We build laser scanning heads for bench instruments, and we repair them ourselves.
We need a miniature rotary piezo actuator that turns a scanning mirror, with its controller inside.

1. Volume and price: 2,000 a year. We aim at 400 euros each, with no more than 5,000 euros of one-off tooling.
2. Fit: our bracket grips the body in a split ring of 11.5 mm bore, 5 mm deep. Overall height, with the mirror, is at most 28 mm. Mass with mirror is at most 4 g.
3. Optics: the mirror takes a 3 mm beam at up to 45° incidence. The beam's lower edge passes at least 8 mm above the body's top face, over our laser mount.
4. Motion: endless rotation both ways, up to 1,100°/s, with 0.02 N mm continuous and 0.04 N mm at stall.
5. Payload: 3 g, balanced, centred at mirror height. It survives transport shocks of 50 g with that load.
6. Holding: with the power off, it keeps its angle against 0.1 N mm.
7. Angle: it knows its absolute angle at switch-on, in steps no coarser than 0.03°.
8. Supply: 3.3 V, 0.5 W while scanning, never above 250 mA.
9. Connection: one flat flex cable to our socket, with six ways at 0.5 mm pitch, 3.5 mm wide, and ends 0.3 mm thick. It carries supply and a two-wire serial bus. It reaches at least 14 mm beyond the body and survives a 10 N pull.
10. Surroundings: clean, dry and indoors, scanning continuously, with the bracket at up to 35 °C.
11. Repair: our technicians exchange a damaged mirror or cable with hand tools, without resetting the drive.

---

**1. What the brief comes to in numbers**

- Shock: 0.003 kg × 9.81 × 50 = 1.5 N, sideways at the mirror's middle.
- Beam at 45°: 3 / cos 45° = 4.2 mm wide and 3 mm high on the glass.
- Holding without power (0.1 N mm) asks more than stall (0.04 N mm), so it sizes the friction drive.

**2. The piezo tip drives a 5 mm ring, not the shaft**

A two-phase piezo beam drives a zirconia ring by friction. There is no gear and so no gear backlash, and the preloaded tip also holds the ring without power. At an assumed friction of 0.16 and a preload of 0.35 N:

- On the 5 mm ring: 0.35 × 0.16 × 2.5 = 0.14 N mm. This holds.
- Directly on a 1 mm shaft: 0.35 × 0.16 × 0.5 = 0.028 N mm. This fails.
- A 7 mm ring would hold more. With the same 0.2 mm running gap it would leave a 0.5 mm wall for the spring's M1 screws, which is two threads. The 5 mm ring leaves 1.5 mm.

Stall asks 0.04 / 2.5 = 0.016 N at the rim, and friction can pass 0.056 N. Full speed is 19.2 rad/s × 2.5 mm = 48 mm/s. Beam and ring are bought as one matched motor, 3.3 V and 0.3 W.

**3. One bronze spring presses, locates and cools the beam**

A strip 0.1 mm thick wraps the chassis's corner. Two fingers, 2.5 mm apart, hold the beam at its nodes. The strip is bent 7.5° too far: 0.49 mm × 0.72 N/mm = 0.35 N. Root stress is 0.35 × 4.25 / (4.5 × 0.1² / 6) = 198 MPa; spring-hard phosphor bronze yields only above 500 MPa.

Stainless strip would be as springy but conducts heat far worse, and the strip is the beam's main way to shed heat. With bronze I estimate 145 K/W, so 0.3 W sets the beam 44 K above the chassis. A thermistor under the chassis allows full duty up to 40 °C there, and less above. That takes the beam to 84 of its 85 °C, so the estimate must be measured before release.

**4. Two ball bearings, 5.95 mm apart, in a tube**

The tip's push loads the lower bearing with 0.35 × 7.25 / 5.95 = 0.43 N and the upper with 0.08 N. Plain bushes at a friction of 0.15 would take 0.51 × 0.15 × 0.5 = 0.038 N mm, more than the whole continuous torque. Hence ball bearings of 1 × 3 × 1 mm.

Both could sit inside the body, but they would be at most 1.6 mm apart, and the same bearing error would tilt the mirror nearly four times as far. So a stainless tube stands 5 mm out of the cover. It also lifts the mirror over the laser mount.

Under shock the 1 mm shaft sees 1.5 × 6.15 / 0.096 = 96 MPa at the upper bearing, which is modest for hardened 420 steel, with its yield above 1,000 MPa. A bonded collar sets 1 N of preload and takes out the play.

**5. An inner chassis with a cup above and below**

A single deep can would hide the spring's screws and the cable latches. Instead a chassis carries everything, and a base and a cover close over it. All work is done in the open, and the base comes off without touching the drive.

Both cups seat under their screws and leave 0.1 mm at the seams. The cover has 6.0 mm of straight outside for the 5 mm bracket ring. Its roof bears on the chassis, so heat can pass to the bracket.

The cups hold about 267 mm³: 0.7 g in aluminium and 2.1 g in steel. Steel would bring the stage to 4.6 g. Moulded plastic would insulate the motor, and its moulds would use up the tooling money. So both cups and the chassis are aluminium, cut from bar.

**6. Two stacked boards, with the sensor on the axis**

A 3 mm magnet under the ring's hub turns 1.7 mm above the upper board, which carries a 14-bit angle sensor in that space. The steps are 360 / 16,384 = 0.022°. No wire crosses the joint, so rotation is endless.

The two flex sockets nearly span the lower board's underside. On a single board they would push the microcontroller out, so there are two boards 2.1 mm apart on nine soldered pins. Two dowels, not opposite each other, let the stack go on one way only.

**7. The cable pulls on the base, not on its socket**

An aluminium anchor is bonded to the cable's stiffener. Its ears are 4.3 mm wide behind a 3.7 mm slot in the base. A rubber pad presses the cable to the anchor, so the bond is not peeled. At 10 N, 4 mm² of epoxy sees 2.5 MPa.

**8. A split clamp carries the mirror**

Two like halves squeeze the shaft with two opposed screws, which keeps the clamp balanced. The glass is bonded by its back only; the front jaw stands 0.17 mm clear. Above the jaw 3.3 mm of glass is free, 4.7 mm at its widest.

**How each piece is made at 2,000 a year**

- Chassis: aluminium, turned, milled from both ends, tapped, anodised.
- Base, cover: aluminium, turned, then drilled and slotted or counterbored, anodised.
- Cable anchor: aluminium, milled, anodised.
- Rotor hub: aluminium, turned and reamed.
- Bearing tube, collar, standoffs: stainless 303, turned.
- Shaft: stainless 420 rod, hardened and ground centreless.
- Clamp halves: stainless 420, laser-cut, drilled, tapped, reamed in pairs and hardened; the rebate is ground.
- Spring: phosphor bronze, laser-cut and bent. Its plate: hard stainless 301, laser-cut.
- Cable pad: rubber sheet, cut on a steel-rule die.
- Circuit boards: FR4, 0.4 mm thick, made in panels.
- Bought: motor, bearings, magnet, mirror, flex cables, sockets, pins, dowels and M1 screws.

**Assembly and service**

1. Press the dowels into the chassis.
2. Bond shaft, ring and magnet to the hub. Fit the bearings in the tube, pass the shaft up, and bond the collar under 1 N.
3. Bond this spindle into the chassis from below.
4. Solder the boards together, set them on the dowels and drive the standoffs.
5. Screw on the spring with motor and lead; latch the lead.
6. Latch the cable, then fit the base over it with two screws.
7. Fit the cover, then the mirror clamp.

A new mirror comes with its clamp: two screws. A new cable comes with its anchor: two base screws and a latch. The cover comes off only after the clamp, which is wider than the roof's hole.

**Check against the brief**

1. Price and tooling: not costed. Bar and laser work without moulds, a bought motor set and catalogue chips serve them. Quotes are still needed.
2. Body 11.5 mm: met. Height 24.9 of 28 mm: met. Mass: met by estimate, 3.2 of 4 g.
3. Beam: met for a well-centred beam, which passes 9.0 mm above the cover's screw heads (8 mm asked). The glass offers 4.7 × 3.3 mm for 4.2 × 3 mm. That spares 0.15 mm above and below, and at 45° about 0.1 mm at one side, since the coated face lies 0.13 mm off the axis.
4. Endless rotation: met. Speed and torque: to be tested on the built stage.
5. Payload and shock: to be tested. The shaft has margin; the bonds and bearings need proof. The upper bearing's 1.5 × 12.1 / 5.95 = 3.1 N must be compared with its static rating.
6. Holding: 0.14 N mm calculated, to be tested, since it rests on the assumed friction.
7. Absolute angle, 0.022° steps for 0.03°: met.
8. Supply: about 120 mA × 3.3 V = 0.4 W scanning, of 0.5 W; to be tested. The 250 mA peak lies right on the limit, so the controller board must cap it.
9. Cable: six ways at 0.5 mm, with supply and bus among them, 3.5 mm wide, ends 0.3 mm thick, 16.2 mm beyond the body (at least 14): met. Pull: to be tested.
10. Continuous duty at 35 °C: to be tested. It leaves 5 K between bracket and chassis. At 0.4 W that path may have 12.5 K/W, still to be worked out.
11. Repair of the cable: met, with two screws and a latch. The mirror's is open: the clamp has no index on the round shaft, so a new mirror's zero angle must be set again in the host. If you count that as resetting, shaft and clamp need an index.

Weak spots that remain:

- The base's screw heads stand 0.7 mm proud, because its floor is too thin to sink them, so the stage does not stand flat on a bench.
- The body is unsealed.
- Tip and ring wear, and their life is untested. This stays open until you name the hours and the motor's maker shows that it lasts them.
- The bearings are locked in by bonds, so a worn spindle means a new stage.

design.py (build123d, millimetres) builds the pieces and their assembly, and ends with product, the parts list, where each made piece names the folder of its shop programs. Its other words: bodies: what moves as one, the first standing still; joins: how the copies of a body hold; joints: a tree, each at 0 in the pose drawn; flexible: thin and springy; cables: drawn only; order: each copy with the way it comes from, and how far; show: about six seconds of the product at work; stands: false if it is held, hung or bolted down; mounted: what a wall, door or bench holds; yearly: how many are made in a year; spec: the ratings, loads, sizes and flows of such a product; turn: leaves its place by turning; drives: what moves each axis; tools: tool points with their payload; tolerances: datums, sizes and fits that matter, by piece.

FILE: design.py
"""Rotary piezo stage with its controller inside, carrying a scanning mirror."""
import math

from build123d import *


# Can. Angles inside it count from the cable's way out.
CAN_D = 11.5
CAN_BORE = 10.5
CAN_EDGE_R = 0.3
EDGE_BREAK = 0.1
LEAD_IN = 0.2
SEAM_GAP = 0.1  # the cups seat under their screws, not on the band
CABLE_ANGLE = 12
MIRROR_ANGLE = -21

# Screws: M1 x 0.25 (ISO 261), cross recess
THREAD_D, THREAD_PITCH, CLEAR_D = 1.0, 0.25, 1.1
TAP_DRILL = THREAD_D - THREAD_PITCH
HEAD_D, HEAD_H = 1.6, 0.55
BASE_HEAD_D, BASE_HEAD_H = 2.0, 0.7
SCREW_L, SPRING_SCREW_L = 2.2, 1.6
RECESS_L, RECESS_W, RECESS_DEPTH = 1.05, 0.25, 0.35
BASE_SCREW_R = 4.3
BASE_SCREW_ANGLES = (-56, 124)
COVER_SCREW_R = 3.65
COVER_SCREW_ANGLES = (12, 192)

# Base
BASE_H = 4.8
FLOOR_T = 0.35
STANDOFF_D, STUD_L, RELIEF_D, RELIEF_L = 1.7, 2.1, 0.7, 0.85
DRIVER_SLOT_W, DRIVER_SLOT_H = 1.05, 0.3  # for a flat bit 1 thick
CORNER_R = 0.55
CABLE_SLOT_W = 3.7  # open to the rim, so that the base goes on over the latched cable

# Chassis, heights from its underside
SPIGOT_D, SPIGOT_H = CAN_BORE - 0.04, 0.5
BAND_H = 0.6
DECK_H = 2 * SPIGOT_H + BAND_H
TOWER_D, TOWER_H = 9.5, 6.7
ROOM_D, ROOM_H = 5.4, 5.2
TUBE_SEAT_D = 4.0
POCKET_D, POCKET_W, POCKET_H, POCKET_ANGLE = 9.6, 5.6, 1.0, 66
DOWEL_D, DOWEL_L, DOWEL_DEPTH = 0.8, 2.0, 1.3  # ISO 2338, m6
DOWEL_SEAT_D = DOWEL_D - 0.01  # H7, always tight: the pins hang over live parts
DOWELS = [(3.4, -1.4), (-3.4, 2.1)]  # not opposite, so that the boards go on one way only
FLUTE_R, SCREW_FLUTE_R, SCREW_FLUTE_AT = 1.1, 1.3, 4.9
NOTCH_W, NOTCH_AT = 4.2, 4.65
MOTOR_ANGLE = 245
SPRING_ANGLE = MOTOR_ANGLE + 90
MOTOR_FLAT, SPRING_FLAT, LEAD_FLAT = 3.35, 4.2, 4.42
SPRING_SCREW_HEIGHTS = (2.7, 4.6)
TAP_DEPTH, DRILL_DEPTH = 2.3, 2.9

# Cover
ROOF_T = 0.8
COVER_H = TOWER_H - SPIGOT_H - BAND_H - SEAM_GAP + ROOF_T
ROOF_HOLE_D = 4.2
CBORE_D, CBORE_H = 1.8, 0.4

# Spindle: two bearings 681 (ISO 15: 1 x 3 x 1)
BEARING_BORE, BEARING_D, BEARING_W = 1.0, 3.0, 1.0
# Class P5 rings are 0 to 5 um under size (ISO 492): they slide on the h6 shaft with 1 to 12 um of play, and into H6 seats with 0 to 11
SHAFT_PLAY = 0.006
SHAFT_D, SHAFT_L = BEARING_BORE - SHAFT_PLAY, 12.2
SHAFT_FLAT, SHAFT_FLAT_L = 0.4, 1.0  # keys the shaft in the hub's adhesive
INNER_RING_D, OUTER_RING_BORE = 1.7, 2.3
BALL_D, BALL_CIRCLE_D, CAGE_GAP, CAGE_DROP = 0.5, 2.0, 0.02, 0.1
BOND_PLAY = 0.03
TUBE_D, TUBE_L = TUBE_SEAT_D - BOND_PLAY, 7.6
TUBE_FLANGE_D, TUBE_FLANGE_H = 4.9, 0.3
COLLAR_H, COLLAR_BORE = 1.0, 1.05
SHIELD_D, SHIELD_T = BEARING_D - 0.2, 0.3  # the collar's flange, which runs in the tube's mouth
TOP_SEAT_DEPTH = BEARING_W + (COLLAR_H + SHIELD_T) / 2
UNDERCUT_DEPTH, UNDERCUT_L = 0.1, 0.25  # at each shoulder, so that the ring's corner of R0.05 stands clear
UNDERCUT_D = BEARING_D + 2 * UNDERCUT_DEPTH

# Rotor: hub, the motor's ceramic ring and the encoder magnet
RING_D, RING_BORE, RING_H = 5.0, 3.5, 1.2
RING_SEAT_D = RING_BORE - BOND_PLAY
CUP_D, CUP_H = 4.3, 1.8
NOSE_H = 0.2
HUB_H = CUP_H + RING_H + NOSE_H
HUB_BORE = BEARING_BORE + 0.02  # room for retaining compound
MAGNET_D, MAGNET_H, MAGNET_EDGE, MAGNET_SEAT_D = 3.0, 1.0, 0.15, 3.05
MAGNET_TO_SHAFT = 0.1

# Ultrasonic motor and its spring
BEAM_L, BEAM_W, BEAM_T = 4.5, 0.8, 0.7
TIP_D, TIP_H = 0.5, 0.3
BEAM_BACK = RING_D / 2 + TIP_H + BEAM_T
NODE_PITCH = 2.5
SPRING_T, SPRING_BEND_R = 0.1, 1.3
FINGER_W, FINGER_L, FINGER_END = 0.8, 1.1, 0.25
SPRING_TAIL, SPRING_CORNER_R = 1.4, 0.2
SPRING_SLOT_L = CLEAR_D + 0.2  # upright: the spring's foot on the deck sets height and tilt, the screws its reach
SPRING_FREE = 7.5  # degrees of overbend: 0.49 mm at 0.72 N/mm gives 0.35 N, which holds 0.14 N mm without power at a friction of 0.16
PLATE_W, PLATE_T = 2.0, 0.2

# Boards
BOARD_D, BOARD_T, BOARD_GAP, BOARD_FLAT = 10.2, 0.4, 2.1, 4.4
BOARD_NOTCH_W, DOWEL_HOLE_D = STANDOFF_D + 0.18, DOWEL_D + 0.05
PIN_R, PIN_D, PIN_BODY_D, PIN_HOLE_D = 4.1, 0.45, 0.8, 0.6
PIN_STEP = 16
PIN_ROWS = {50: 4, 214: 5}  # first angle and count: unlike rows, so that the boards stack one way only
PIN_ANGLES = [first + k * PIN_STEP for first, count in PIN_ROWS.items() for k in range(count)]

# Flat flex cables of 0.5 pitch: the host's cable, the motor's lead and their sockets
CABLE_WAYS, LEAD_WAYS, CABLE_PITCH = 6, 4, 0.5
CABLE_W, CABLE_T = (CABLE_WAYS + 1) * CABLE_PITCH, 0.2
CABLE_SAG, CABLE_SAG_AT, CABLE_END_DROP = 0.45, 8.0, 0.25
CABLE_L = 20.0  # its far end
STIFFENER_L, LEAD_STIFFENER_L, CABLE_END_T = 3.8, 2.5, 0.3
SOCKET_L, SOCKET_WALL, SOCKET_H = 3.2, 0.75, 1.0  # Hirose FH34
SOCKET_MOUTH, SOCKET_DEPTH = 4.0, 2.0
LATCH_L, LATCH_H = 0.6, 0.5
SOCKET_TAILS = SOCKET_MOUTH - SOCKET_L - 0.1
SOCKET_PLAY, SOCKET_PINCH = 0.06, 0.04
LEAD_W, LEAD_T, LEAD_Y = (LEAD_WAYS + 1) * CABLE_PITCH, 0.1, 0.35
LEAD_TURN_R, LEAD_BEND_R, LEAD_FOLD_R = 0.75, 0.35, 0.15  # to the ribbon's middle
LEAD_X = SOCKET_DEPTH - SOCKET_MOUTH - LEAD_STIFFENER_L - LEAD_BEND_R

# Strain relief
ANCHOR_W, ANCHOR_BACK, ANCHOR_STEP = CABLE_SLOT_W - 0.1, BOARD_FLAT + 0.1, SPIGOT_D / 2 + 0.02
EARS_W, EAR_T = 4.3, 0.25
PAD_L, PAD_W, PAD_T, PAD_X, PAD_R = 1.5, 2.6, 0.6, 4.8, 0.5

# Mirror and its clamp of two like halves
CLAMP_W, CLAMP_H, CLAMP_T, CLAMP_SLIT = 4.7, 2.4, 1.0, 0.2
CLAMP_CORNER = 0.65
JAW_W, JAW_H, JAW_CORNER = 2.3, 1.4, 0.3
ARCH_W, ARCH_H, ARCH_R = 2.0, 0.4, 0.35
CLAMP_SCREW_X, CLAMP_SCREW_Y = 1.4, 1.3
CLAMP_LIFT = 0.2
CLAMP_BORE_H = 2.8
MIRROR_W, MIRROR_H, MIRROR_T = 4.7, 4.6, 0.4
MIRROR_CORNER, MIRROR_TAPER_H = 0.6, 1.5
MIRROR_SEAT = 2.5
JAW_RELIEF = 0.17  # before the glass; halves that are tightened askew take 0.1 of it at most
REBATE_DEPTH = (BOND_PLAY + MIRROR_T + JAW_RELIEF - CLAMP_SLIT) / 2

# Heights from the undersides of the base screws' heads
BASE_Z = BASE_HEAD_H
CHASSIS_Z = BASE_Z + BASE_H + SEAM_GAP - SPIGOT_H
COVER_Z = CHASSIS_Z + SPIGOT_H + BAND_H + SEAM_GAP
SENSOR_BOARD_Z = CHASSIS_Z - BOARD_T
STANDOFF_L = SENSOR_BOARD_Z - BASE_Z - FLOOR_T
STUD_TIP = STANDOFF_L + STUD_L
CONTROL_BOARD_Z = SENSOR_BOARD_Z - BOARD_GAP - BOARD_T
CABLE_Z = CONTROL_BOARD_Z - SOCKET_H / 2
ANCHOR_Z = CABLE_Z + CABLE_END_T / 2
ANCHOR_H, ANCHOR_SEAT = BASE_Z + BASE_H - ANCHOR_Z, CHASSIS_Z - ANCHOR_Z
TUBE_Z = CHASSIS_Z + ROOM_H - TUBE_FLANGE_H
TUBE_TOP = TUBE_Z + TUBE_L
BEARING_HEIGHTS = (TUBE_Z, TUBE_TOP - TOP_SEAT_DEPTH)
HUB_Z = TUBE_Z - HUB_H
SHAFT_Z = HUB_Z + MAGNET_H + MAGNET_TO_SHAFT
MOTOR_Z = HUB_Z + CUP_H + RING_H / 2
CLAMP_Z = TUBE_TOP + CLAMP_LIFT
MIRROR_Z = CLAMP_Z + MIRROR_SEAT
SPRING_HOLES = [CHASSIS_Z + h - MOTOR_Z for h in SPRING_SCREW_HEIGHTS]
SPRING_FOOT = CHASSIS_Z + DECK_H - MOTOR_Z
PLATE_PITCH = SPRING_HOLES[1] - SPRING_HOLES[0]

STANDING = (Align.CENTER, Align.CENTER, Align.MIN)
HANGING = (Align.CENTER, Align.CENTER, Align.MAX)
BEHIND = (Align.MAX, Align.CENTER, Align.CENTER)
OUTWARD = (Align.MIN, Align.CENTER)
UPWARD = (Align.CENTER, Align.MIN)
FOLD_AXIS = Vector(0, 1, -1).normalized()


def polar(radius, angle):
    return radius * math.cos(math.radians(angle)), radius * math.sin(math.radians(angle))


def radial(radius, angle):
    """A place on a circle round the axis, with its x pointing outward."""
    return Location((*polar(radius, angle), 0), (0, 0, angle))


def rims(builder, diameter, *heights):
    """The round edges of that diameter at those heights."""
    return [e for e in builder.edges().filter_by(GeomType.CIRCLE)
            if abs(2 * e.radius - diameter) < 1e-4 and any(abs(e.arc_center.Z - z) < 1e-4 for z in heights)]


BASE_SCREWS = [polar(BASE_SCREW_R, a) for a in BASE_SCREW_ANGLES]
COVER_SCREWS = [polar(COVER_SCREW_R, a) for a in COVER_SCREW_ANGLES]
PINS = [polar(PIN_R, a) for a in PIN_ANGLES]
UNDERCUT = [(BEARING_D, UNDERCUT_L), (UNDERCUT_D, UNDERCUT_L - UNDERCUT_DEPTH), (UNDERCUT_D, 0)]  # diameter, height over the shoulder
CABLE_TRACKS, LEAD_TRACKS = ([(k - (ways - 1) / 2) * CABLE_PITCH for k in range(ways)] for ways in (CABLE_WAYS, LEAD_WAYS))


def cable_slot_outline():
    """Seen from outside, y upward."""
    with BuildSketch() as outline:
        with Locations((0, FLOOR_T)):
            RectangleRounded(CABLE_SLOT_W, BASE_H + CORNER_R, CORNER_R, align=UPWARD)
    return outline.sketch


def make_base():
    with BuildPart() as base:
        Cylinder(CAN_D / 2, BASE_H, align=STANDING)
        with Locations((0, 0, FLOOR_T)):
            Cylinder(CAN_BORE / 2, BASE_H, align=STANDING, mode=Mode.SUBTRACT)
        fillet(rims(base, CAN_D, 0), CAN_EDGE_R)
        chamfer(rims(base, CAN_D, BASE_H) + rims(base, CAN_BORE, BASE_H), EDGE_BREAK)
        extrude(Plane.YZ * cable_slot_outline(), CAN_D, mode=Mode.SUBTRACT)
        with Locations(*BASE_SCREWS):
            Hole(CLEAR_D / 2)
    return base.part


def make_standoff():
    """Its stud screws the sensor board to the chassis; its slotted foot takes a base screw."""
    with BuildPart() as standoff:
        Cylinder(STANDOFF_D / 2, STANDOFF_L, align=STANDING)
        Cylinder(RELIEF_D / 2, STUD_TIP, align=STANDING)
        with Locations((0, 0, STUD_TIP)):
            Cylinder(THREAD_D / 2, STUD_L - RELIEF_L, align=HANGING)
        chamfer(rims(standoff, THREAD_D, STUD_TIP), EDGE_BREAK)
        Cylinder(THREAD_D / 2, TAP_DEPTH, align=STANDING, mode=Mode.SUBTRACT)
        Cylinder(TAP_DRILL / 2, DRILL_DEPTH, align=STANDING, mode=Mode.SUBTRACT)
        Box(DRIVER_SLOT_W, 2 * STANDOFF_D, DRIVER_SLOT_H, align=STANDING, mode=Mode.SUBTRACT)
    return standoff.part


def tower_outline():
    """Flats for motor, spring and lead, a flute for the piezo beam and one over each standoff."""
    with BuildSketch() as outline:
        Circle(TOWER_D / 2)
        with Locations(radial(MOTOR_FLAT, MOTOR_ANGLE), radial(SPRING_FLAT, SPRING_ANGLE), radial(LEAD_FLAT, 180)):
            Rectangle(TOWER_D, TOWER_D, align=OUTWARD, mode=Mode.SUBTRACT)
        with Locations(polar(BEAM_BACK, MOTOR_ANGLE)):
            Circle(FLUTE_R, mode=Mode.SUBTRACT)
        with Locations(*[polar(SCREW_FLUTE_AT, a) for a in BASE_SCREW_ANGLES]):
            Circle(SCREW_FLUTE_R, mode=Mode.SUBTRACT)
    return outline.sketch


def pocket_outline(stock=0):
    """Room over the sensor board's parts and pins, between the two lands that the board is screwed to."""
    with BuildSketch() as outline:
        Circle(POCKET_D / 2 - stock)
        Rectangle(CAN_D, POCKET_W - 2 * stock, rotation=POCKET_ANGLE, mode=Mode.INTERSECT)
        fillet(outline.vertices(), FLUTE_R)
    return outline.sketch


def notch_outline():
    """The way of the motor lead through the band."""
    with BuildSketch() as outline:
        with Locations(radial(NOTCH_AT, 180)):
            RectangleRounded(NOTCH_W / 2, NOTCH_W, CORNER_R, align=OUTWARD)
    return outline.sketch


def make_chassis():
    with BuildPart() as chassis:
        Cylinder(SPIGOT_D / 2, DECK_H, align=STANDING)
        chamfer(rims(chassis, SPIGOT_D, 0, DECK_H), EDGE_BREAK)
        with Locations((0, 0, SPIGOT_H)):
            Cylinder(CAN_D / 2, BAND_H, align=STANDING)
        extrude(tower_outline(), TOWER_H)
        Hole(TUBE_SEAT_D / 2)
        Cylinder(ROOM_D / 2, ROOM_H, align=STANDING, mode=Mode.SUBTRACT)
        chamfer(rims(chassis, TUBE_SEAT_D, ROOM_H), EDGE_BREAK)
        extrude(pocket_outline(), POCKET_H, mode=Mode.SUBTRACT)
        extrude(notch_outline(), DECK_H, mode=Mode.SUBTRACT)
        with Locations(*BASE_SCREWS):
            Hole(THREAD_D / 2)
        with Locations(*DOWELS):
            Cylinder(DOWEL_SEAT_D / 2, DOWEL_DEPTH, align=STANDING, mode=Mode.SUBTRACT)
        with Locations(*[(x, y, TOWER_H) for x, y in COVER_SCREWS]):
            Hole(THREAD_D / 2, TAP_DEPTH)
            Hole(TAP_DRILL / 2, DRILL_DEPTH)
        with BuildSketch(Plane.YZ.rotated((0, 0, SPRING_ANGLE))):
            with Locations(*[(0, h) for h in SPRING_SCREW_HEIGHTS]):
                Circle(THREAD_D / 2)
        extrude(amount=SPRING_FLAT, mode=Mode.SUBTRACT)
    return chassis.part


def make_cover():
    with BuildPart() as cover:
        Cylinder(CAN_D / 2, COVER_H, align=STANDING)
        Cylinder(CAN_BORE / 2, COVER_H - ROOF_T, align=STANDING, mode=Mode.SUBTRACT)
        Hole(ROOF_HOLE_D / 2)
        fillet(rims(cover, CAN_D, COVER_H), CAN_EDGE_R)
        chamfer(rims(cover, CAN_BORE, 0), EDGE_BREAK)
        with Locations(*[(x, y, COVER_H) for x, y in COVER_SCREWS]):
            CounterBoreHole(CLEAR_D / 2, CBORE_D / 2, CBORE_H)
    return cover.part


def make_bearing_tube():
    """A short seat at each end; the shoulders between them take the bearings' preload."""
    with BuildPart() as tube:
        Cylinder(TUBE_D / 2, TUBE_L, align=STANDING)
        Cylinder(TUBE_FLANGE_D / 2, TUBE_FLANGE_H, align=STANDING)
        with Locations((0, 0, TUBE_L)):
            CounterBoreHole(OUTER_RING_BORE / 2, BEARING_D / 2, TOP_SEAT_DEPTH)
        Cylinder(BEARING_D / 2, BEARING_W, align=STANDING, mode=Mode.SUBTRACT)
        chamfer(rims(tube, TUBE_D, TUBE_L) + rims(tube, BEARING_D, 0, TUBE_L), EDGE_BREAK)
        with BuildSketch(Plane.XZ):
            for shoulder, outward in ((BEARING_W, -1), (TUBE_L - TOP_SEAT_DEPTH, 1)):
                Polygon(*[(d / 2, shoulder + outward * h) for d, h in UNDERCUT], (BEARING_D / 2, shoulder), align=None)
        revolve(axis=Axis.Z, mode=Mode.SUBTRACT)
    return tube.part


def make_inner_ring():
    with BuildPart() as ring:
        Cylinder(INNER_RING_D / 2, BEARING_W, align=STANDING)
        Hole(BEARING_BORE / 2)
        with Locations((0, 0, BEARING_W / 2)):
            Torus(BALL_CIRCLE_D / 2, BALL_D / 2 + CAGE_GAP, mode=Mode.SUBTRACT)
    return ring.part


def make_outer_ring():
    with BuildPart() as ring:  # with balls and cage
        Cylinder(BEARING_D / 2, BEARING_W, align=STANDING)
        Hole(INNER_RING_D / 2 + CAGE_GAP)
        with Locations((0, 0, BEARING_W / 2)):
            Torus(BALL_CIRCLE_D / 2, BALL_D / 2)
        with Locations((0, 0, 0), (0, 0, BEARING_W)):
            Cylinder(OUTER_RING_BORE / 2, 2 * CAGE_DROP, mode=Mode.SUBTRACT)
    return ring.part


def make_shaft():
    with BuildPart() as shaft:
        Cylinder(SHAFT_D / 2, SHAFT_L, align=STANDING)
        chamfer(rims(shaft, SHAFT_D, 0, SHAFT_L), LEAD_IN)
        with BuildSketch():
            with Locations((SHAFT_FLAT, 0)):
                Rectangle(SHAFT_D, SHAFT_D, align=OUTWARD)
        extrude(amount=SHAFT_FLAT_L, mode=Mode.SUBTRACT)
    return shaft.part


def make_collar():
    """Bonded from above with epoxy paste under 1 N, which preloads the bearings; its flange keeps adhesive and dust off the balls."""
    with BuildPart() as collar:
        Cylinder(INNER_RING_D / 2, COLLAR_H, align=STANDING)
        with Locations((0, 0, COLLAR_H / 2)):
            Cylinder(SHIELD_D / 2, SHIELD_T)
        Hole(COLLAR_BORE / 2)
    return collar.part


def make_rotor_hub():
    with BuildPart() as hub:
        Cylinder(CUP_D / 2, CUP_H, align=STANDING)
        Cylinder(RING_SEAT_D / 2, CUP_H + RING_H, align=STANDING)
        Cylinder(INNER_RING_D / 2, HUB_H, align=STANDING)
        Cylinder(MAGNET_SEAT_D / 2, MAGNET_H, align=STANDING, mode=Mode.SUBTRACT)
        Hole(HUB_BORE / 2)
        chamfer(rims(hub, RING_SEAT_D, CUP_H + RING_H) + rims(hub, CUP_D, 0), EDGE_BREAK)
        chamfer(rims(hub, HUB_BORE, HUB_H) + rims(hub, MAGNET_SEAT_D, 0), EDGE_BREAK)
    return hub.part


def make_motor_ring():
    with BuildPart() as ring:
        Cylinder(RING_D / 2, RING_H, align=STANDING)
        Hole(RING_BORE / 2)
        chamfer(rims(ring, RING_D, 0, RING_H) + rims(ring, RING_BORE, 0, RING_H), EDGE_BREAK)
    return ring.part


def make_magnet():
    with BuildPart() as magnet:
        Cylinder(MAGNET_D / 2, MAGNET_H, align=STANDING)
        chamfer(rims(magnet, MAGNET_D, 0, MAGNET_H), MAGNET_EDGE)
    return magnet.part


def make_piezo_stator():
    """The beam stands along z, with its four terminals on the -y side; its domed ceramic tip ends at the origin and points to -x."""
    with BuildPart() as motor:
        with BuildSketch() as tip:
            Rectangle(TIP_H, TIP_D / 2, align=Align.MIN)
            fillet(tip.vertices().group_by(Axis.X)[0].sort_by(Axis.Y)[-1], LEAD_IN)
        revolve(axis=Axis.X)
        with Locations((TIP_H + BEAM_T / 2, 0, 0)):
            Box(BEAM_T, BEAM_W, BEAM_L)
    return motor.part


def lead_paths():
    """The middle line of the motor lead, with z = 0 at the tip: level round the tower, over the fold, down into the socket."""
    half_turn = math.pi * LEAD_FOLD_R
    fold_start = Vector(LEAD_X + 2 * LEAD_FOLD_R, LEAD_Y - half_turn * FOLD_AXIS.Y)
    terminals, bend = [(radial(r, MOTOR_ANGLE) * Pos(0, -(BEAM_W + LEAD_T) / 2)).position
                       for r in (BEAM_BACK - BEAM_T + EDGE_BREAK, BEAM_BACK + LEAD_BEND_R)]
    run = Vector(*polar(1, MOTOR_ANGLE - 90))
    corner = bend + run * ((fold_start.X - bend.X) / run.X)
    with BuildLine(mode=Mode.PRIVATE) as level:
        FilletPolyline(terminals, bend, (bend + corner) / 2, radius=LEAD_BEND_R)
        FilletPolyline((bend + corner) / 2, corner, fold_start, radius=LEAD_TURN_R)
    about = Plane(fold_start - Vector(LEAD_FOLD_R, 0), x_dir=(1, 0, 0), z_dir=FOLD_AXIS)
    fold = about * Edge.make_helix(2 * half_turn, half_turn, LEAD_FOLD_R, lefthand=True)
    with BuildLine(mode=Mode.PRIVATE) as drop:
        low = CABLE_Z - MOTOR_Z
        FilletPolyline(fold @ 1, (LEAD_X, LEAD_Y, low), (SOCKET_DEPTH - SOCKET_MOUTH, LEAD_Y, low), radius=LEAD_BEND_R)
    return level.wire(), fold, drop.wire()


def make_motor_lead():
    """A straight ribbon, folded over once at 45 degrees to turn down through the notch."""
    level, fold, drop = lead_paths()
    with BuildPart() as lead:
        for path, across in ((level, (0, 0, 1)), (drop, (0, 1, 0))):
            with BuildSketch(Plane(path @ 0, x_dir=across, z_dir=path % 0)):
                Rectangle(LEAD_W, LEAD_T)
            sweep(path=path)
        with BuildSketch(*[Plane(fold @ end, x_dir=(0, 1, 0), z_dir=(1, 0, 0)) for end in (0, 1)]):
            Rectangle(LEAD_W, LEAD_W)
        extrude(amount=LEAD_T / 2, both=True)
        crease = Plane(fold @ 0, x_dir=FOLD_AXIS, z_dir=(0, 1, 1))
        split(bisect_by=crease, keep=Keep.BOTTOM)
        with BuildSketch(crease):
            Rectangle(LEAD_W * math.sqrt(2), LEAD_T)
        sweep(path=fold, is_frenet=True)
        with Locations((SOCKET_DEPTH - SOCKET_MOUTH, LEAD_Y, CABLE_Z - MOTOR_Z)):
            Box(LEAD_STIFFENER_L, LEAD_W, CABLE_END_T, align=BEHIND)
    return lead.part


def spring_tab_outline():
    """The screwed end of the spring, with the foot that stands on the chassis's deck."""
    with BuildSketch() as outline:
        with Locations((0, SPRING_FOOT)):
            Rectangle(2 * SPRING_TAIL, BEAM_L / 2 - SPRING_FOOT, align=UPWARD)
        fillet(outline.vertices().group_by(Axis.X)[0], SPRING_CORNER_R)
        with Locations(*[(0, z) for z in SPRING_HOLES]):
            SlotOverall(SPRING_SLOT_L, CLEAR_D, rotation=90, mode=Mode.SUBTRACT)
    return outline.sketch


def make_preload_spring():
    """An L of strip round the tower's corner; x points to the motor, whose nodes its two fingers press.

    It is also the beam's way to shed heat: broad bronze on short fingers, close over the tower's flat. With air and lead that
    is about 145 K/W, so the full 0.3 W sets the beam 44 K over the chassis.
    """
    back, flat = BEAM_BACK + SPRING_T / 2, SPRING_FLAT + SPRING_T / 2
    with BuildPart() as spring:
        with BuildSketch():
            with BuildLine() as path:
                FilletPolyline((back, -FINGER_END), (back, flat), (SPRING_TAIL, flat), radius=SPRING_BEND_R + SPRING_T / 2)
            trace(path.line, SPRING_T)
        extrude(amount=BEAM_L / 2, both=True)
        extrude(Plane.XZ.offset(-SPRING_FLAT) * spring_tab_outline(), -SPRING_T)
        extrude(Plane.YZ.offset(BEAM_BACK) * Pos(-FINGER_END, 0) * finger_gaps(), SPRING_T, mode=Mode.SUBTRACT)
    return spring.part


def finger_gaps():
    """What is cut from the spring's tip, between and beside the fingers."""
    with BuildSketch() as gaps:
        with GridLocations(0, NODE_PITCH, 1, 3):
            RectangleRounded(2 * FINGER_L, NODE_PITCH - FINGER_W, SPRING_CORNER_R)
    return gaps.sketch


def plate_outline():
    with BuildSketch() as outline:
        RectangleRounded(PLATE_PITCH + PLATE_W, PLATE_W, SPRING_CORNER_R)
        with GridLocations(PLATE_PITCH, 0, 2, 1):
            Circle(CLEAR_D / 2, mode=Mode.SUBTRACT)
    return outline.sketch


def make_spring_plate():
    """Clamps the spring's root along a straight edge, and keeps the turning screw heads off the foil."""
    with BuildPart() as plate:
        extrude(plate_outline(), PLATE_T)
    return plate.part


def board_outline(notch):
    """Flats for the motor lead and the cable anchor; notches of that width at the standoffs."""
    with BuildSketch() as outline:
        Circle(BOARD_D / 2)
        Rectangle(2 * BOARD_FLAT, CAN_D, mode=Mode.INTERSECT)
        with Locations(*[radial(BASE_SCREW_R + notch / 2, a) for a in BASE_SCREW_ANGLES]):
            SlotCenterToCenter(notch, notch, mode=Mode.SUBTRACT)
    return outline.sketch


def make_controller_board():
    with BuildPart() as board:
        extrude(board_outline(BOARD_NOTCH_W), BOARD_T)
        with Locations(*PINS):
            Hole(PIN_HOLE_D / 2)
    return board.part


def make_sensor_board():
    with BuildPart() as board:
        extrude(board_outline(CLEAR_D), BOARD_T)
        with Locations(*PINS):
            Hole(PIN_HOLE_D / 2)
        with Locations(*DOWELS):
            Hole(DOWEL_HOLE_D / 2)
    return board.part


def make_dowel():
    with BuildPart() as dowel:
        Cylinder(DOWEL_D / 2, DOWEL_L, align=STANDING)
        chamfer(rims(dowel, DOWEL_D, 0, DOWEL_L), EDGE_BREAK)
    return dowel.part


def make_stacking_pin():
    with BuildPart() as pin:
        Cylinder(PIN_BODY_D / 2, BOARD_GAP)
        Cylinder(PIN_D / 2, BOARD_GAP + 2 * BOARD_T)
    return pin.part


def make_cable_anchor():
    """Bonded on the cable's stiffener, it fills the base's slot and bears on the chassis; its ears pass a pull to the base's wall."""
    with BuildPart() as anchor:
        with BuildSketch():
            with Locations((ANCHOR_BACK, 0)):
                Rectangle(CAN_D, ANCHOR_W, align=OUTWARD)
                Rectangle(EAR_T, EARS_W, align=OUTWARD)
            Circle(CAN_D / 2, mode=Mode.INTERSECT)
        extrude(amount=ANCHOR_H)
        with Locations((0, 0, ANCHOR_SEAT)):
            Box(2 * ANCHOR_STEP, CAN_D, ANCHOR_H, align=STANDING, mode=Mode.SUBTRACT)
    return anchor.part


def make_cable_pad():
    """Presses the cable on its anchor, so that the bond is never peeled. Drawn at its free thickness; the base squeezes it by a sixth."""
    with BuildPart() as pad:
        with BuildSketch():
            RectangleRounded(PAD_L, PAD_W, PAD_R)
        extrude(amount=PAD_T)
    return pad.part


def make_cable_socket(ribbon_w):
    """The origin is the middle of its mouth, which faces +x; the latch at its back is shut."""
    with BuildPart() as socket:
        Box(SOCKET_L, ribbon_w + 2 * SOCKET_WALL, SOCKET_H, align=BEHIND)
        with Locations((-SOCKET_L, 0, (LATCH_H - SOCKET_H) / 2)):
            Box(LATCH_L, ribbon_w + CABLE_PITCH, LATCH_H, align=BEHIND)
        Box(SOCKET_DEPTH, ribbon_w + SOCKET_PLAY, CABLE_END_T - SOCKET_PINCH, align=BEHIND, mode=Mode.SUBTRACT)
    return socket.part


def ribbon_path():
    """Side view of the ribbon, which sags between its two stiffened ends."""
    end = STIFFENER_L - CABLE_T
    points = [(end, 0), (CABLE_SAG_AT, -CABLE_SAG), (CABLE_L - end, -CABLE_END_DROP)]
    return Edge.make_spline(points, tangents=[(1, 0)] * len(points))


def make_flex_cable():
    with BuildPart() as cable:
        with BuildSketch(Plane.XZ):
            trace(ribbon_path(), CABLE_T)
            with Locations((0, 0), (CABLE_L - STIFFENER_L, -CABLE_END_DROP)):
                Rectangle(STIFFENER_L, CABLE_END_T, align=OUTWARD)
        extrude(amount=CABLE_W / 2, both=True)
    return cable.part


def clamp_outline():
    with BuildSketch() as outline:
        Rectangle(CLAMP_W, CLAMP_H, align=UPWARD)
        chamfer(outline.vertices(), CLAMP_CORNER)
        Rectangle(JAW_W, CLAMP_H + JAW_H, align=UPWARD)
        chamfer(outline.vertices().group_by(Axis.Y)[-1], JAW_CORNER)
        RectangleRounded(ARCH_W, 2 * ARCH_H, ARCH_R, mode=Mode.SUBTRACT)
    return outline.sketch


def make_clamp_half():
    """Lies on its outer face, y along the shaft. The slit between two halves stays open, so the screws squeeze the shaft."""
    with BuildPart() as half:
        extrude(clamp_outline(), CLAMP_T)
        with BuildSketch(Plane.XY.offset(CLAMP_T)):
            with Locations((0, MIRROR_SEAT)):
                Rectangle(CLAMP_W, CLAMP_H, align=UPWARD)
        extrude(amount=-REBATE_DEPTH, mode=Mode.SUBTRACT)
        with Locations((0, CLAMP_BORE_H, CLAMP_T + CLAMP_SLIT / 2)):
            Cylinder(BEARING_BORE / 2, CLAMP_BORE_H, rotation=(90, 0, 0), align=STANDING, mode=Mode.SUBTRACT)
        with Locations((-CLAMP_SCREW_X, CLAMP_SCREW_Y)):
            Hole(THREAD_D / 2)
        with Locations((CLAMP_SCREW_X, CLAMP_SCREW_Y)):
            Hole(CLEAR_D / 2)
    return half.part


def make_mirror():
    with BuildPart() as glass:
        with BuildSketch(Plane.XZ) as outline:
            side = [(JAW_W / 2, 0), (MIRROR_W / 2, MIRROR_TAPER_H), (MIRROR_W / 2, MIRROR_H)]
            Polygon(*side, *[(-x, y) for x, y in reversed(side)], align=None)
            chamfer(outline.vertices().group_by(Axis.Y)[-1], MIRROR_CORNER)
        extrude(amount=MIRROR_T / 2, both=True)
    return glass.part


def make_screw(length, head_d=HEAD_D, head_h=HEAD_H):
    with BuildPart() as screw:
        Cylinder(head_d / 2, head_h, align=STANDING)
        fillet(rims(screw, head_d, head_h), LEAD_IN)
        Cylinder(THREAD_D / 2, length, align=HANGING)
        chamfer(rims(screw, THREAD_D, -length), EDGE_BREAK)
        with BuildSketch(Plane.XY.offset(head_h)):
            Rectangle(RECESS_L, RECESS_W, rotation=45)
            Rectangle(RECESS_L, RECESS_W, rotation=-45)
        extrude(amount=-RECESS_DEPTH, mode=Mode.SUBTRACT)
    return screw.part


def in_can(x=0, y=0, z=0, turn=0):
    return Rot(0, 0, CABLE_ANGLE) * Location((x, y, z), (0, 0, turn))


CLAMP_SIDES = [Rot(0, 0, MIRROR_ANGLE + a) * Pos(0, CLAMP_T + CLAMP_SLIT / 2, CLAMP_Z) for a in (0, 180)]

if __name__ == "__main__":
    inner_ring, outer_ring, pin, clamp_half = make_inner_ring(), make_outer_ring(), make_stacking_pin(), make_clamp_half()
    screw, spring_screw = make_screw(SCREW_L), make_screw(SPRING_SCREW_L)
    base_screw, standoff, dowel = make_screw(SCREW_L, BASE_HEAD_D, BASE_HEAD_H), make_standoff(), make_dowel()
    plate_seat = in_can(*polar(SPRING_FLAT + SPRING_T, SPRING_ANGLE), MOTOR_Z + sum(SPRING_HOLES) / 2, SPRING_ANGLE) * Rot(0, 90, 0)
    assembly = Compound(children=[
        in_can(z=CHASSIS_Z) * make_chassis(),  # Chassis-1
        in_can(z=BASE_Z) * make_base(),  # Base-1
        in_can(z=COVER_Z) * make_cover(),  # Cover-1
        in_can(z=TUBE_Z) * make_bearing_tube(),  # Bearing tube-1
        *[in_can(z=z) * outer_ring for z in BEARING_HEIGHTS],  # Bearing outer ring
        *[in_can(z=z) * inner_ring for z in BEARING_HEIGHTS],  # Bearing inner ring
        in_can(z=SHAFT_Z) * make_shaft(),  # Shaft-1
        in_can(z=BEARING_HEIGHTS[1] + BEARING_W) * make_collar(),  # Collar-1
        in_can(z=HUB_Z) * make_rotor_hub(),  # Rotor hub-1
        in_can(z=HUB_Z + CUP_H) * make_motor_ring(),  # Motor rotor ring-1
        in_can(z=HUB_Z) * make_magnet(),  # Encoder magnet-1
        in_can(*polar(RING_D / 2, MOTOR_ANGLE), MOTOR_Z, MOTOR_ANGLE) * make_piezo_stator(),  # Piezo stator-1
        in_can(z=MOTOR_Z) * make_motor_lead(),  # Motor lead-1
        in_can(z=MOTOR_Z, turn=MOTOR_ANGLE) * make_preload_spring(),  # Preload spring-1
        plate_seat * make_spring_plate(),  # Spring plate-1
        *[plate_seat * Pos(side * PLATE_PITCH / 2, 0, PLATE_T) * spring_screw for side in (1, -1)],  # Spring screw
        *[in_can(x, y, CHASSIS_Z + DOWEL_DEPTH - DOWEL_L) * dowel for x, y in DOWELS],  # Dowel
        in_can(z=SENSOR_BOARD_Z) * make_sensor_board(),  # Sensor board-1
        in_can(z=CONTROL_BOARD_Z) * make_controller_board(),  # Controller board-1
        *[in_can(x, y, SENSOR_BOARD_Z - BOARD_GAP / 2) * pin for x, y in PINS],  # Stacking pin
        in_can(SOCKET_MOUTH, 0, CABLE_Z) * make_cable_socket(CABLE_W),  # Cable socket-1
        in_can(-SOCKET_MOUTH, LEAD_Y, CABLE_Z, 180) * make_cable_socket(LEAD_W),  # Motor socket-1
        in_can(SOCKET_MOUTH - SOCKET_DEPTH, 0, CABLE_Z) * make_flex_cable(),  # Flex cable-1
        in_can(z=ANCHOR_Z) * make_cable_anchor(),  # Cable anchor-1
        in_can(PAD_X, 0, BASE_Z + FLOOR_T) * make_cable_pad(),  # Cable pad-1
        *[in_can(x, y, BASE_Z + FLOOR_T) * standoff for x, y in BASE_SCREWS],  # Standoff
        *[in_can(x, y, BASE_Z) * Rot(180, 0, 0) * base_screw for x, y in BASE_SCREWS],  # Base screw
        *[in_can(x, y, COVER_Z + COVER_H - CBORE_H) * screw for x, y in COVER_SCREWS],  # Cover screw
        *[side * Rot(90, 0, 0) * clamp_half for side in CLAMP_SIDES],  # Clamp half
        *[side * Location((CLAMP_SCREW_X, 0, CLAMP_SCREW_Y), (-90, 0, 0)) * screw for side in CLAMP_SIDES],  # Clamp screw
        Rot(0, 0, MIRROR_ANGLE) * Pos(0, (JAW_RELIEF - BOND_PLAY) / 2, MIRROR_Z) * make_mirror(),  # Mirror-1
    ])


def way(angle):
    return [*polar(1, angle), 0]


def copies(name, count):
    return [f"{name}-{k + 1}" for k in range(count)]


def thread(start, end, male=False):
    return {"male": male, "d": THREAD_D, "pitch": THREAD_PITCH, "from": list(start), "to": list(end)}


def bought_screw(length, head):
    return {"bought": f"{head} head screw M1 x {length:g}, cross recess, A2, with thread lock", "material": "stainless steel 304",
            "finish": "stainless steel", "threads": [thread((0, 0, 0), (0, 0, -length), male=True)]}


def conductor(*stations):
    """One copper track of a flex ribbon, through (place, heading) pairs in the can's frame."""
    return {"d": LEAD_T / 2, "finish": "copper", "through": [["can", *(list(in_can(*v).position) for v in pair)] for pair in stations]}


def host_conductor(y):
    near, path, level = SOCKET_MOUTH - SOCKET_DEPTH, ribbon_path(), Vector(1, 0)
    stations = [(Vector(0, 0), level), *[(path @ (k / 8), path % (k / 8)) for k in range(9)], (Vector(CABLE_L, -CABLE_END_DROP), level)]
    return conductor(*[((near + p.X, y, CABLE_Z + p.Y), (heading.X, 0, heading.Y)) for p, heading in stations])


def motor_conductor(offset):
    shifts = (Vector(0, 0, -offset), Vector(0, offset, -offset), Vector(0, offset, 0))
    shares = ([k / 24 for k in range(18)], [k / 4 for k in range(5)], [k / 40 for k in range(6, 41)])
    return conductor(*[(tuple(path @ t + shift + Vector(0, 0, MOTOR_Z)), tuple(path % t))
                       for path, shift, along in zip(lead_paths(), shifts, shares) for t in along])


UP, DOWN = [0, 0, 1], [0, 0, -1]
BLACK, AMBER = "black anodised", "#b5651d plastic"
PIN_COPIES = copies("Stacking pin", len(PINS))
BEARING = {"bought": "ball bearing 681, 1 x 3 x 1, class P5, stainless", "material": "stainless steel 420", "finish": "stainless steel"}
SOCKET = {"material": "PPS-GF40", "finish": "black plastic", "grams": 0.02}
# Beam and ring are fired and ground by a piezo house, and bought as one motor (UTAF type)
MOTOR = {"bought": "frameless ultrasonic piezo motor 3.3 V 0.3 W: two-phase beam and zirconia ring", "material": "ceramic"}
CHASSIS_THREADS = [
    *[thread((x, y, 0), (x, y, DECK_H)) for x, y in BASE_SCREWS],
    *[thread((x, y, TOWER_H), (x, y, TOWER_H - TAP_DEPTH)) for x, y in COVER_SCREWS],
    *[thread((*polar(SPRING_FLAT, SPRING_ANGLE), h), (*polar(ROOM_D / 2, SPRING_ANGLE), h)) for h in SPRING_SCREW_HEIGHTS],
]

product = {
    "name": "Miniature rotary piezo stage with scanning mirror",
    "yearly": 2000,
    "pieces": {
        "Chassis": {"folder": "chassis", "material": "aluminium 6061-T6", "finish": BLACK, "threads": CHASSIS_THREADS},
        "Base": {"folder": "base", "material": "aluminium 6061-T6", "finish": BLACK},
        "Standoff": {"folder": "standoff", "material": "stainless steel 303", "finish": "stainless steel",
                     "threads": [thread((0, 0, 0), (0, 0, TAP_DEPTH)), thread((0, 0, STUD_TIP), (0, 0, STANDOFF_L + RELIEF_L), male=True)]},
        "Cover": {"folder": "cover", "material": "aluminium 6061-T6", "finish": BLACK},
        "Bearing tube": {"folder": "bearing_tube", "material": "stainless steel 303", "finish": "stainless steel"},
        "Shaft": {"folder": "shaft", "material": "stainless steel 420", "finish": "stainless steel"},
        "Collar": {"folder": "collar", "material": "stainless steel 303", "finish": "stainless steel"},
        "Rotor hub": {"folder": "rotor_hub", "material": "aluminium 6061-T6", "finish": "aluminium"},
        "Preload spring": {"folder": "preload_spring", "material": "phosphor bronze", "finish": "bronze", "flexible": True},
        "Spring plate": {"folder": "spring_plate", "material": "stainless spring steel 301", "finish": "stainless steel"},
        "Clamp half": {"folder": "clamp_half", "material": "stainless steel 420", "finish": "stainless steel",
                       "threads": [thread((-CLAMP_SCREW_X, CLAMP_SCREW_Y, CLAMP_T), (-CLAMP_SCREW_X, CLAMP_SCREW_Y, 0))]},
        "Sensor board": {"folder": "sensor_board", "material": "FR4", "finish": "green plastic"},
        "Controller board": {"folder": "controller_board", "material": "FR4", "finish": "green plastic"},
        "Cable anchor": {"folder": "cable_anchor", "material": "aluminium 6061-T6", "finish": BLACK},
        "Cable pad": {"folder": "cable_pad", "material": "rubber EPDM", "finish": "black rubber"},
        "Bearing outer ring": {**BEARING, "grams": 0.02},
        "Bearing inner ring": {**BEARING, "grams": 0.01},
        "Encoder magnet": {"bought": "disc magnet 3 x 1, N42, magnetised across its diameter", "material": "NdFeB", "finish": "chrome", "grams": 0.05},
        "Piezo stator": {**MOTOR, "finish": "#c9c2a6 plastic", "grams": 0.02},
        "Motor rotor ring": {**MOTOR, "finish": "white plastic", "grams": 0.05},
        "Motor lead": {"bought": "polyimide flat flex cable, 4 ways, 0.5 pitch, 0.5 A, 16 long, one end stripped", "material": "polyimide",
                       "finish": AMBER, "grams": 0.012, "flexible": True},
        "Flex cable": {"bought": "polyimide flat flex cable, 6 ways, 0.5 pitch, 0.5 A", "material": "polyimide", "finish": AMBER, "grams": 0.03, "flexible": True},
        "Cable socket": {**SOCKET, "bought": "FPC connector FH34SRJ-6S-0.5SH with flip-lock clamp, 0.5 A"},
        "Motor socket": {**SOCKET, "bought": "FPC connector FH34SRJ-4S-0.5SH with flip-lock clamp, 0.5 A"},
        "Dowel": {"bought": f"ISO2338 {DOWEL_D:g}x{DOWEL_L:g}", "material": "stainless steel 303", "finish": "stainless steel"},
        "Stacking pin": {"bought": "double-tail board stacking pin 0.45 x 2.9, gold plated", "material": "brass C360", "finish": "brass", "grams": 0.01},
        "Mirror": {"bought": "front-surface scanning mirror for a 3 mm beam, 0.4 thick", "material": "glass", "finish": "chrome", "grams": 0.02},
        "Base screw": bought_screw(SCREW_L, "cheese"),
        "Cover screw": bought_screw(SCREW_L, "pan"),
        "Clamp screw": bought_screw(SCREW_L, "pan"),
        "Spring screw": bought_screw(SPRING_SCREW_L, "pan"),
    },
    "bodies": {
        "can": ["Chassis-1"],
        "rotor": ["Shaft-1", "Rotor hub-1", "Motor rotor ring-1", "Encoder magnet-1", "Collar-1", "Mirror-1",
                  *copies("Bearing inner ring", 2), *copies("Clamp half", 2), *copies("Clamp screw", 2)],
    },
    "joins": [
        ["Bearing tube-1", "Chassis-1", "glue"],  # retaining compound
        # The bearings are fitted dry: hub and collar press them against the tube's shoulders
        ["Rotor hub-1", "Shaft-1", "glue"],
        ["Encoder magnet-1", "Rotor hub-1", "glue"],
        ["Motor rotor ring-1", "Rotor hub-1", "glue"],
        ["Collar-1", "Shaft-1", "glue"],
        ["Cable pad-1", "Base-1", "glue"],  # self-adhesive
        ["Cable anchor-1", "Flex cable-1", "glue"],  # 4 mm2 of epoxy in shear: with the pad's grip it holds about 20 N
        ["Piezo stator-1", "Preload spring-1", "glue"],
        ["Motor lead-1", "Piezo stator-1", "solder"],
        ["Motor lead-1", "Motor socket-1", "clamp"],
        *[[dowel, "Chassis-1", "press"] for dowel in copies("Dowel", 2)],
        *[[pin, board, "solder"] for pin in PIN_COPIES for board in ("Sensor board-1", "Controller board-1")],
        *[[socket, "Controller board-1", "solder"] for socket in ("Cable socket-1", "Motor socket-1")],
        ["Flex cable-1", "Cable socket-1", "clamp"],
        *[[half, "Shaft-1", "clamp"] for half in copies("Clamp half", 2)],
        ["Mirror-1", "Clamp half-1", "glue"],  # by its back only: the front jaw stands clear
    ],
    "joints": [{"name": "turn", "type": "hinge", "on": "can", "moves": "rotor", "at": [0, 0, TUBE_TOP], "axis": UP}],
    # Direct friction drive, 0.016 N at the ring at stall. It has no brake: without power the preloaded tip holds the ring.
    "drives": [{"joint": "turn", "by": ["Piezo stator-1", "Motor rotor ring-1"], "rated": 0.00002, "peak": 0.00004, "speed": 1100, "brake": False}],
    "tools": [{"on": "Mirror-1", "at": [0, 0, MIRROR_Z + MIRROR_H / 2], "payload_kg": 0.003}],
    # One rail: 3.3 V from the host, about 120 mA moving and 250 mA at most, through the flex cable (0.5 A a way) and its socket.
    # Flex cable: +3V3, GND, SCL, GND, SDA, UPDI, to the controller board, and on through the stacking pins to the ATtiny1616.
    # Encoder: MA732 on the sensor board, back to back with the ATtiny1616, on four-wire SPI.
    # Motor: one full bridge of the DRV8835 (1.5 A) for each phase of 46 mA, through the motor socket and the four ways of the motor lead.
    # The pins carry the bridges' phases and enable down, and their shunt's voltage up, by which the drive follows the resonance.
    # Thermistor: on the sensor board, where the chassis bears on it. Full duty up to 40 C there, falling to none at 80 C, keeps the beam under 85 C.
    # There is no brake, fan or stop button: the host cuts the rail. No cable crosses the joint.
    "cables": [*[host_conductor(y) for y in CABLE_TRACKS], *[motor_conductor(offset) for offset in LEAD_TRACKS]],
    "order": [
        {"put": ["Chassis-1"]},
        {"put": copies("Dowel", 2), "from": DOWN, "travel": 3},
        {"group": "rotor", "steps": [
            {"put": ["Rotor hub-1"]},
            {"put": ["Shaft-1"], "from": UP, "travel": 4},  # down to a gauge in the magnet's pocket
            {"put": ["Motor rotor ring-1"], "from": UP, "travel": 13},
            {"put": ["Encoder magnet-1"], "from": DOWN, "travel": 3}]},
        {"group": "spindle", "steps": [
            {"put": ["Bearing tube-1"]},
            {"put": ["Bearing outer ring-1", "Bearing inner ring-1"], "from": DOWN, "travel": 3},
            {"put": ["Bearing outer ring-2", "Bearing inner ring-2"], "from": UP, "travel": 3},
            {"put": ["@rotor"], "from": DOWN, "travel": 13},
            {"put": ["Collar-1"], "from": UP, "travel": 5}]},
        {"put": ["@spindle"], "from": DOWN, "travel": 18},
        {"group": "boards", "steps": [
            {"put": ["Controller board-1"]},
            {"put": ["Cable socket-1", "Motor socket-1"], "from": DOWN, "travel": 3},
            {"put": PIN_COPIES, "from": UP, "travel": 4},
            {"put": ["Sensor board-1"], "from": UP, "travel": 4}]},
        {"put": ["@boards"], "from": DOWN, "travel": 5},
        {"put": copies("Standoff", 2), "from": DOWN, "travel": 7},  # with a stronger thread lock than the base screws'
        {"group": "motor", "steps": [
            {"put": ["Preload spring-1"]},
            {"put": ["Piezo stator-1"], "from": way(CABLE_ANGLE + MOTOR_ANGLE + 180), "travel": 6},  # cured in a nest, its ends flush with the strip's edges
            {"put": ["Motor lead-1"], "from": way(CABLE_ANGLE + MOTOR_ANGLE - 90), "travel": 6}]},
        {"put": ["@motor"], "from": way(CABLE_ANGLE + MOTOR_ANGLE + 10), "travel": 9},  # the lead's end is then led into its socket and latched
        {"put": ["Spring plate-1"], "from": way(CABLE_ANGLE + SPRING_ANGLE), "travel": 5},
        *[{"put": [name], "from": way(CABLE_ANGLE + SPRING_ANGLE), "travel": 5} for name in copies("Spring screw", 2)],
        {"group": "cable", "steps": [
            {"put": ["Flex cable-1"]},
            {"put": ["Cable anchor-1"], "from": UP, "travel": 3}]},
        {"put": ["@cable"], "from": way(CABLE_ANGLE), "travel": 6},  # both latches lie open to view until the base goes on
        {"group": "base", "steps": [
            {"put": ["Base-1"]},
            {"put": ["Cable pad-1"], "from": UP, "travel": 6}]},
        {"put": ["@base"], "from": DOWN, "travel": 8},
        {"put": copies("Base screw", 2), "from": DOWN, "travel": 8},
        {"put": ["Cover-1"], "from": UP, "travel": 16},
        {"put": copies("Cover screw", 2), "from": UP, "travel": 12},
        {"group": "clamp", "steps": [
            {"put": ["Clamp half-1"]},
            {"put": ["Mirror-1"], "from": way(MIRROR_ANGLE - 90), "travel": 3},
            {"put": ["Clamp half-2"], "from": way(MIRROR_ANGLE - 90), "travel": 3},
            {"put": ["Clamp screw-1"], "from": way(MIRROR_ANGLE + 90), "travel": 4},
            {"put": ["Clamp screw-2"], "from": way(MIRROR_ANGLE - 90), "travel": 4}]},
        {"put": ["@clamp"], "from": UP, "travel": 5},
    ],
    "show": [
        {"move": {"turn": 40}, "seconds": 0.7},
        {"move": {"turn": -20}, "seconds": 0.8},
        {"move": {"turn": 20}, "seconds": 0.6},
        {"move": {"turn": 0}, "seconds": 0.5},
        {"move": {"turn": 720}, "seconds": 3.4, "steady": True},
    ],
    # In use a bracket grips the can round its cover.
    "stands": False,
    "mounted": ["Cover-1"],
    "tolerances": {
        "Shaft": {"features": [{"at": [SHAFT_D / 2, 0, SHAFT_L / 2], "size": "h6", "ra": 0.4}]},
        "Bearing tube": {"features": [{"at": [BEARING_D / 2, 0, z - TUBE_Z + BEARING_W / 2], "size": "H6", "ra": 0.8} for z in BEARING_HEIGHTS]},
        "Chassis": {"features": [{"at": [0, TUBE_SEAT_D / 2, (ROOM_H + TOWER_H) / 2], "size": "H7", "position": 0.05}]},
    },
    "spec": {"grams": 3.2, "size": [None, CAN_D, MIRROR_Z + MIRROR_H], "volts": 3.3, "watts": 0.5},
}
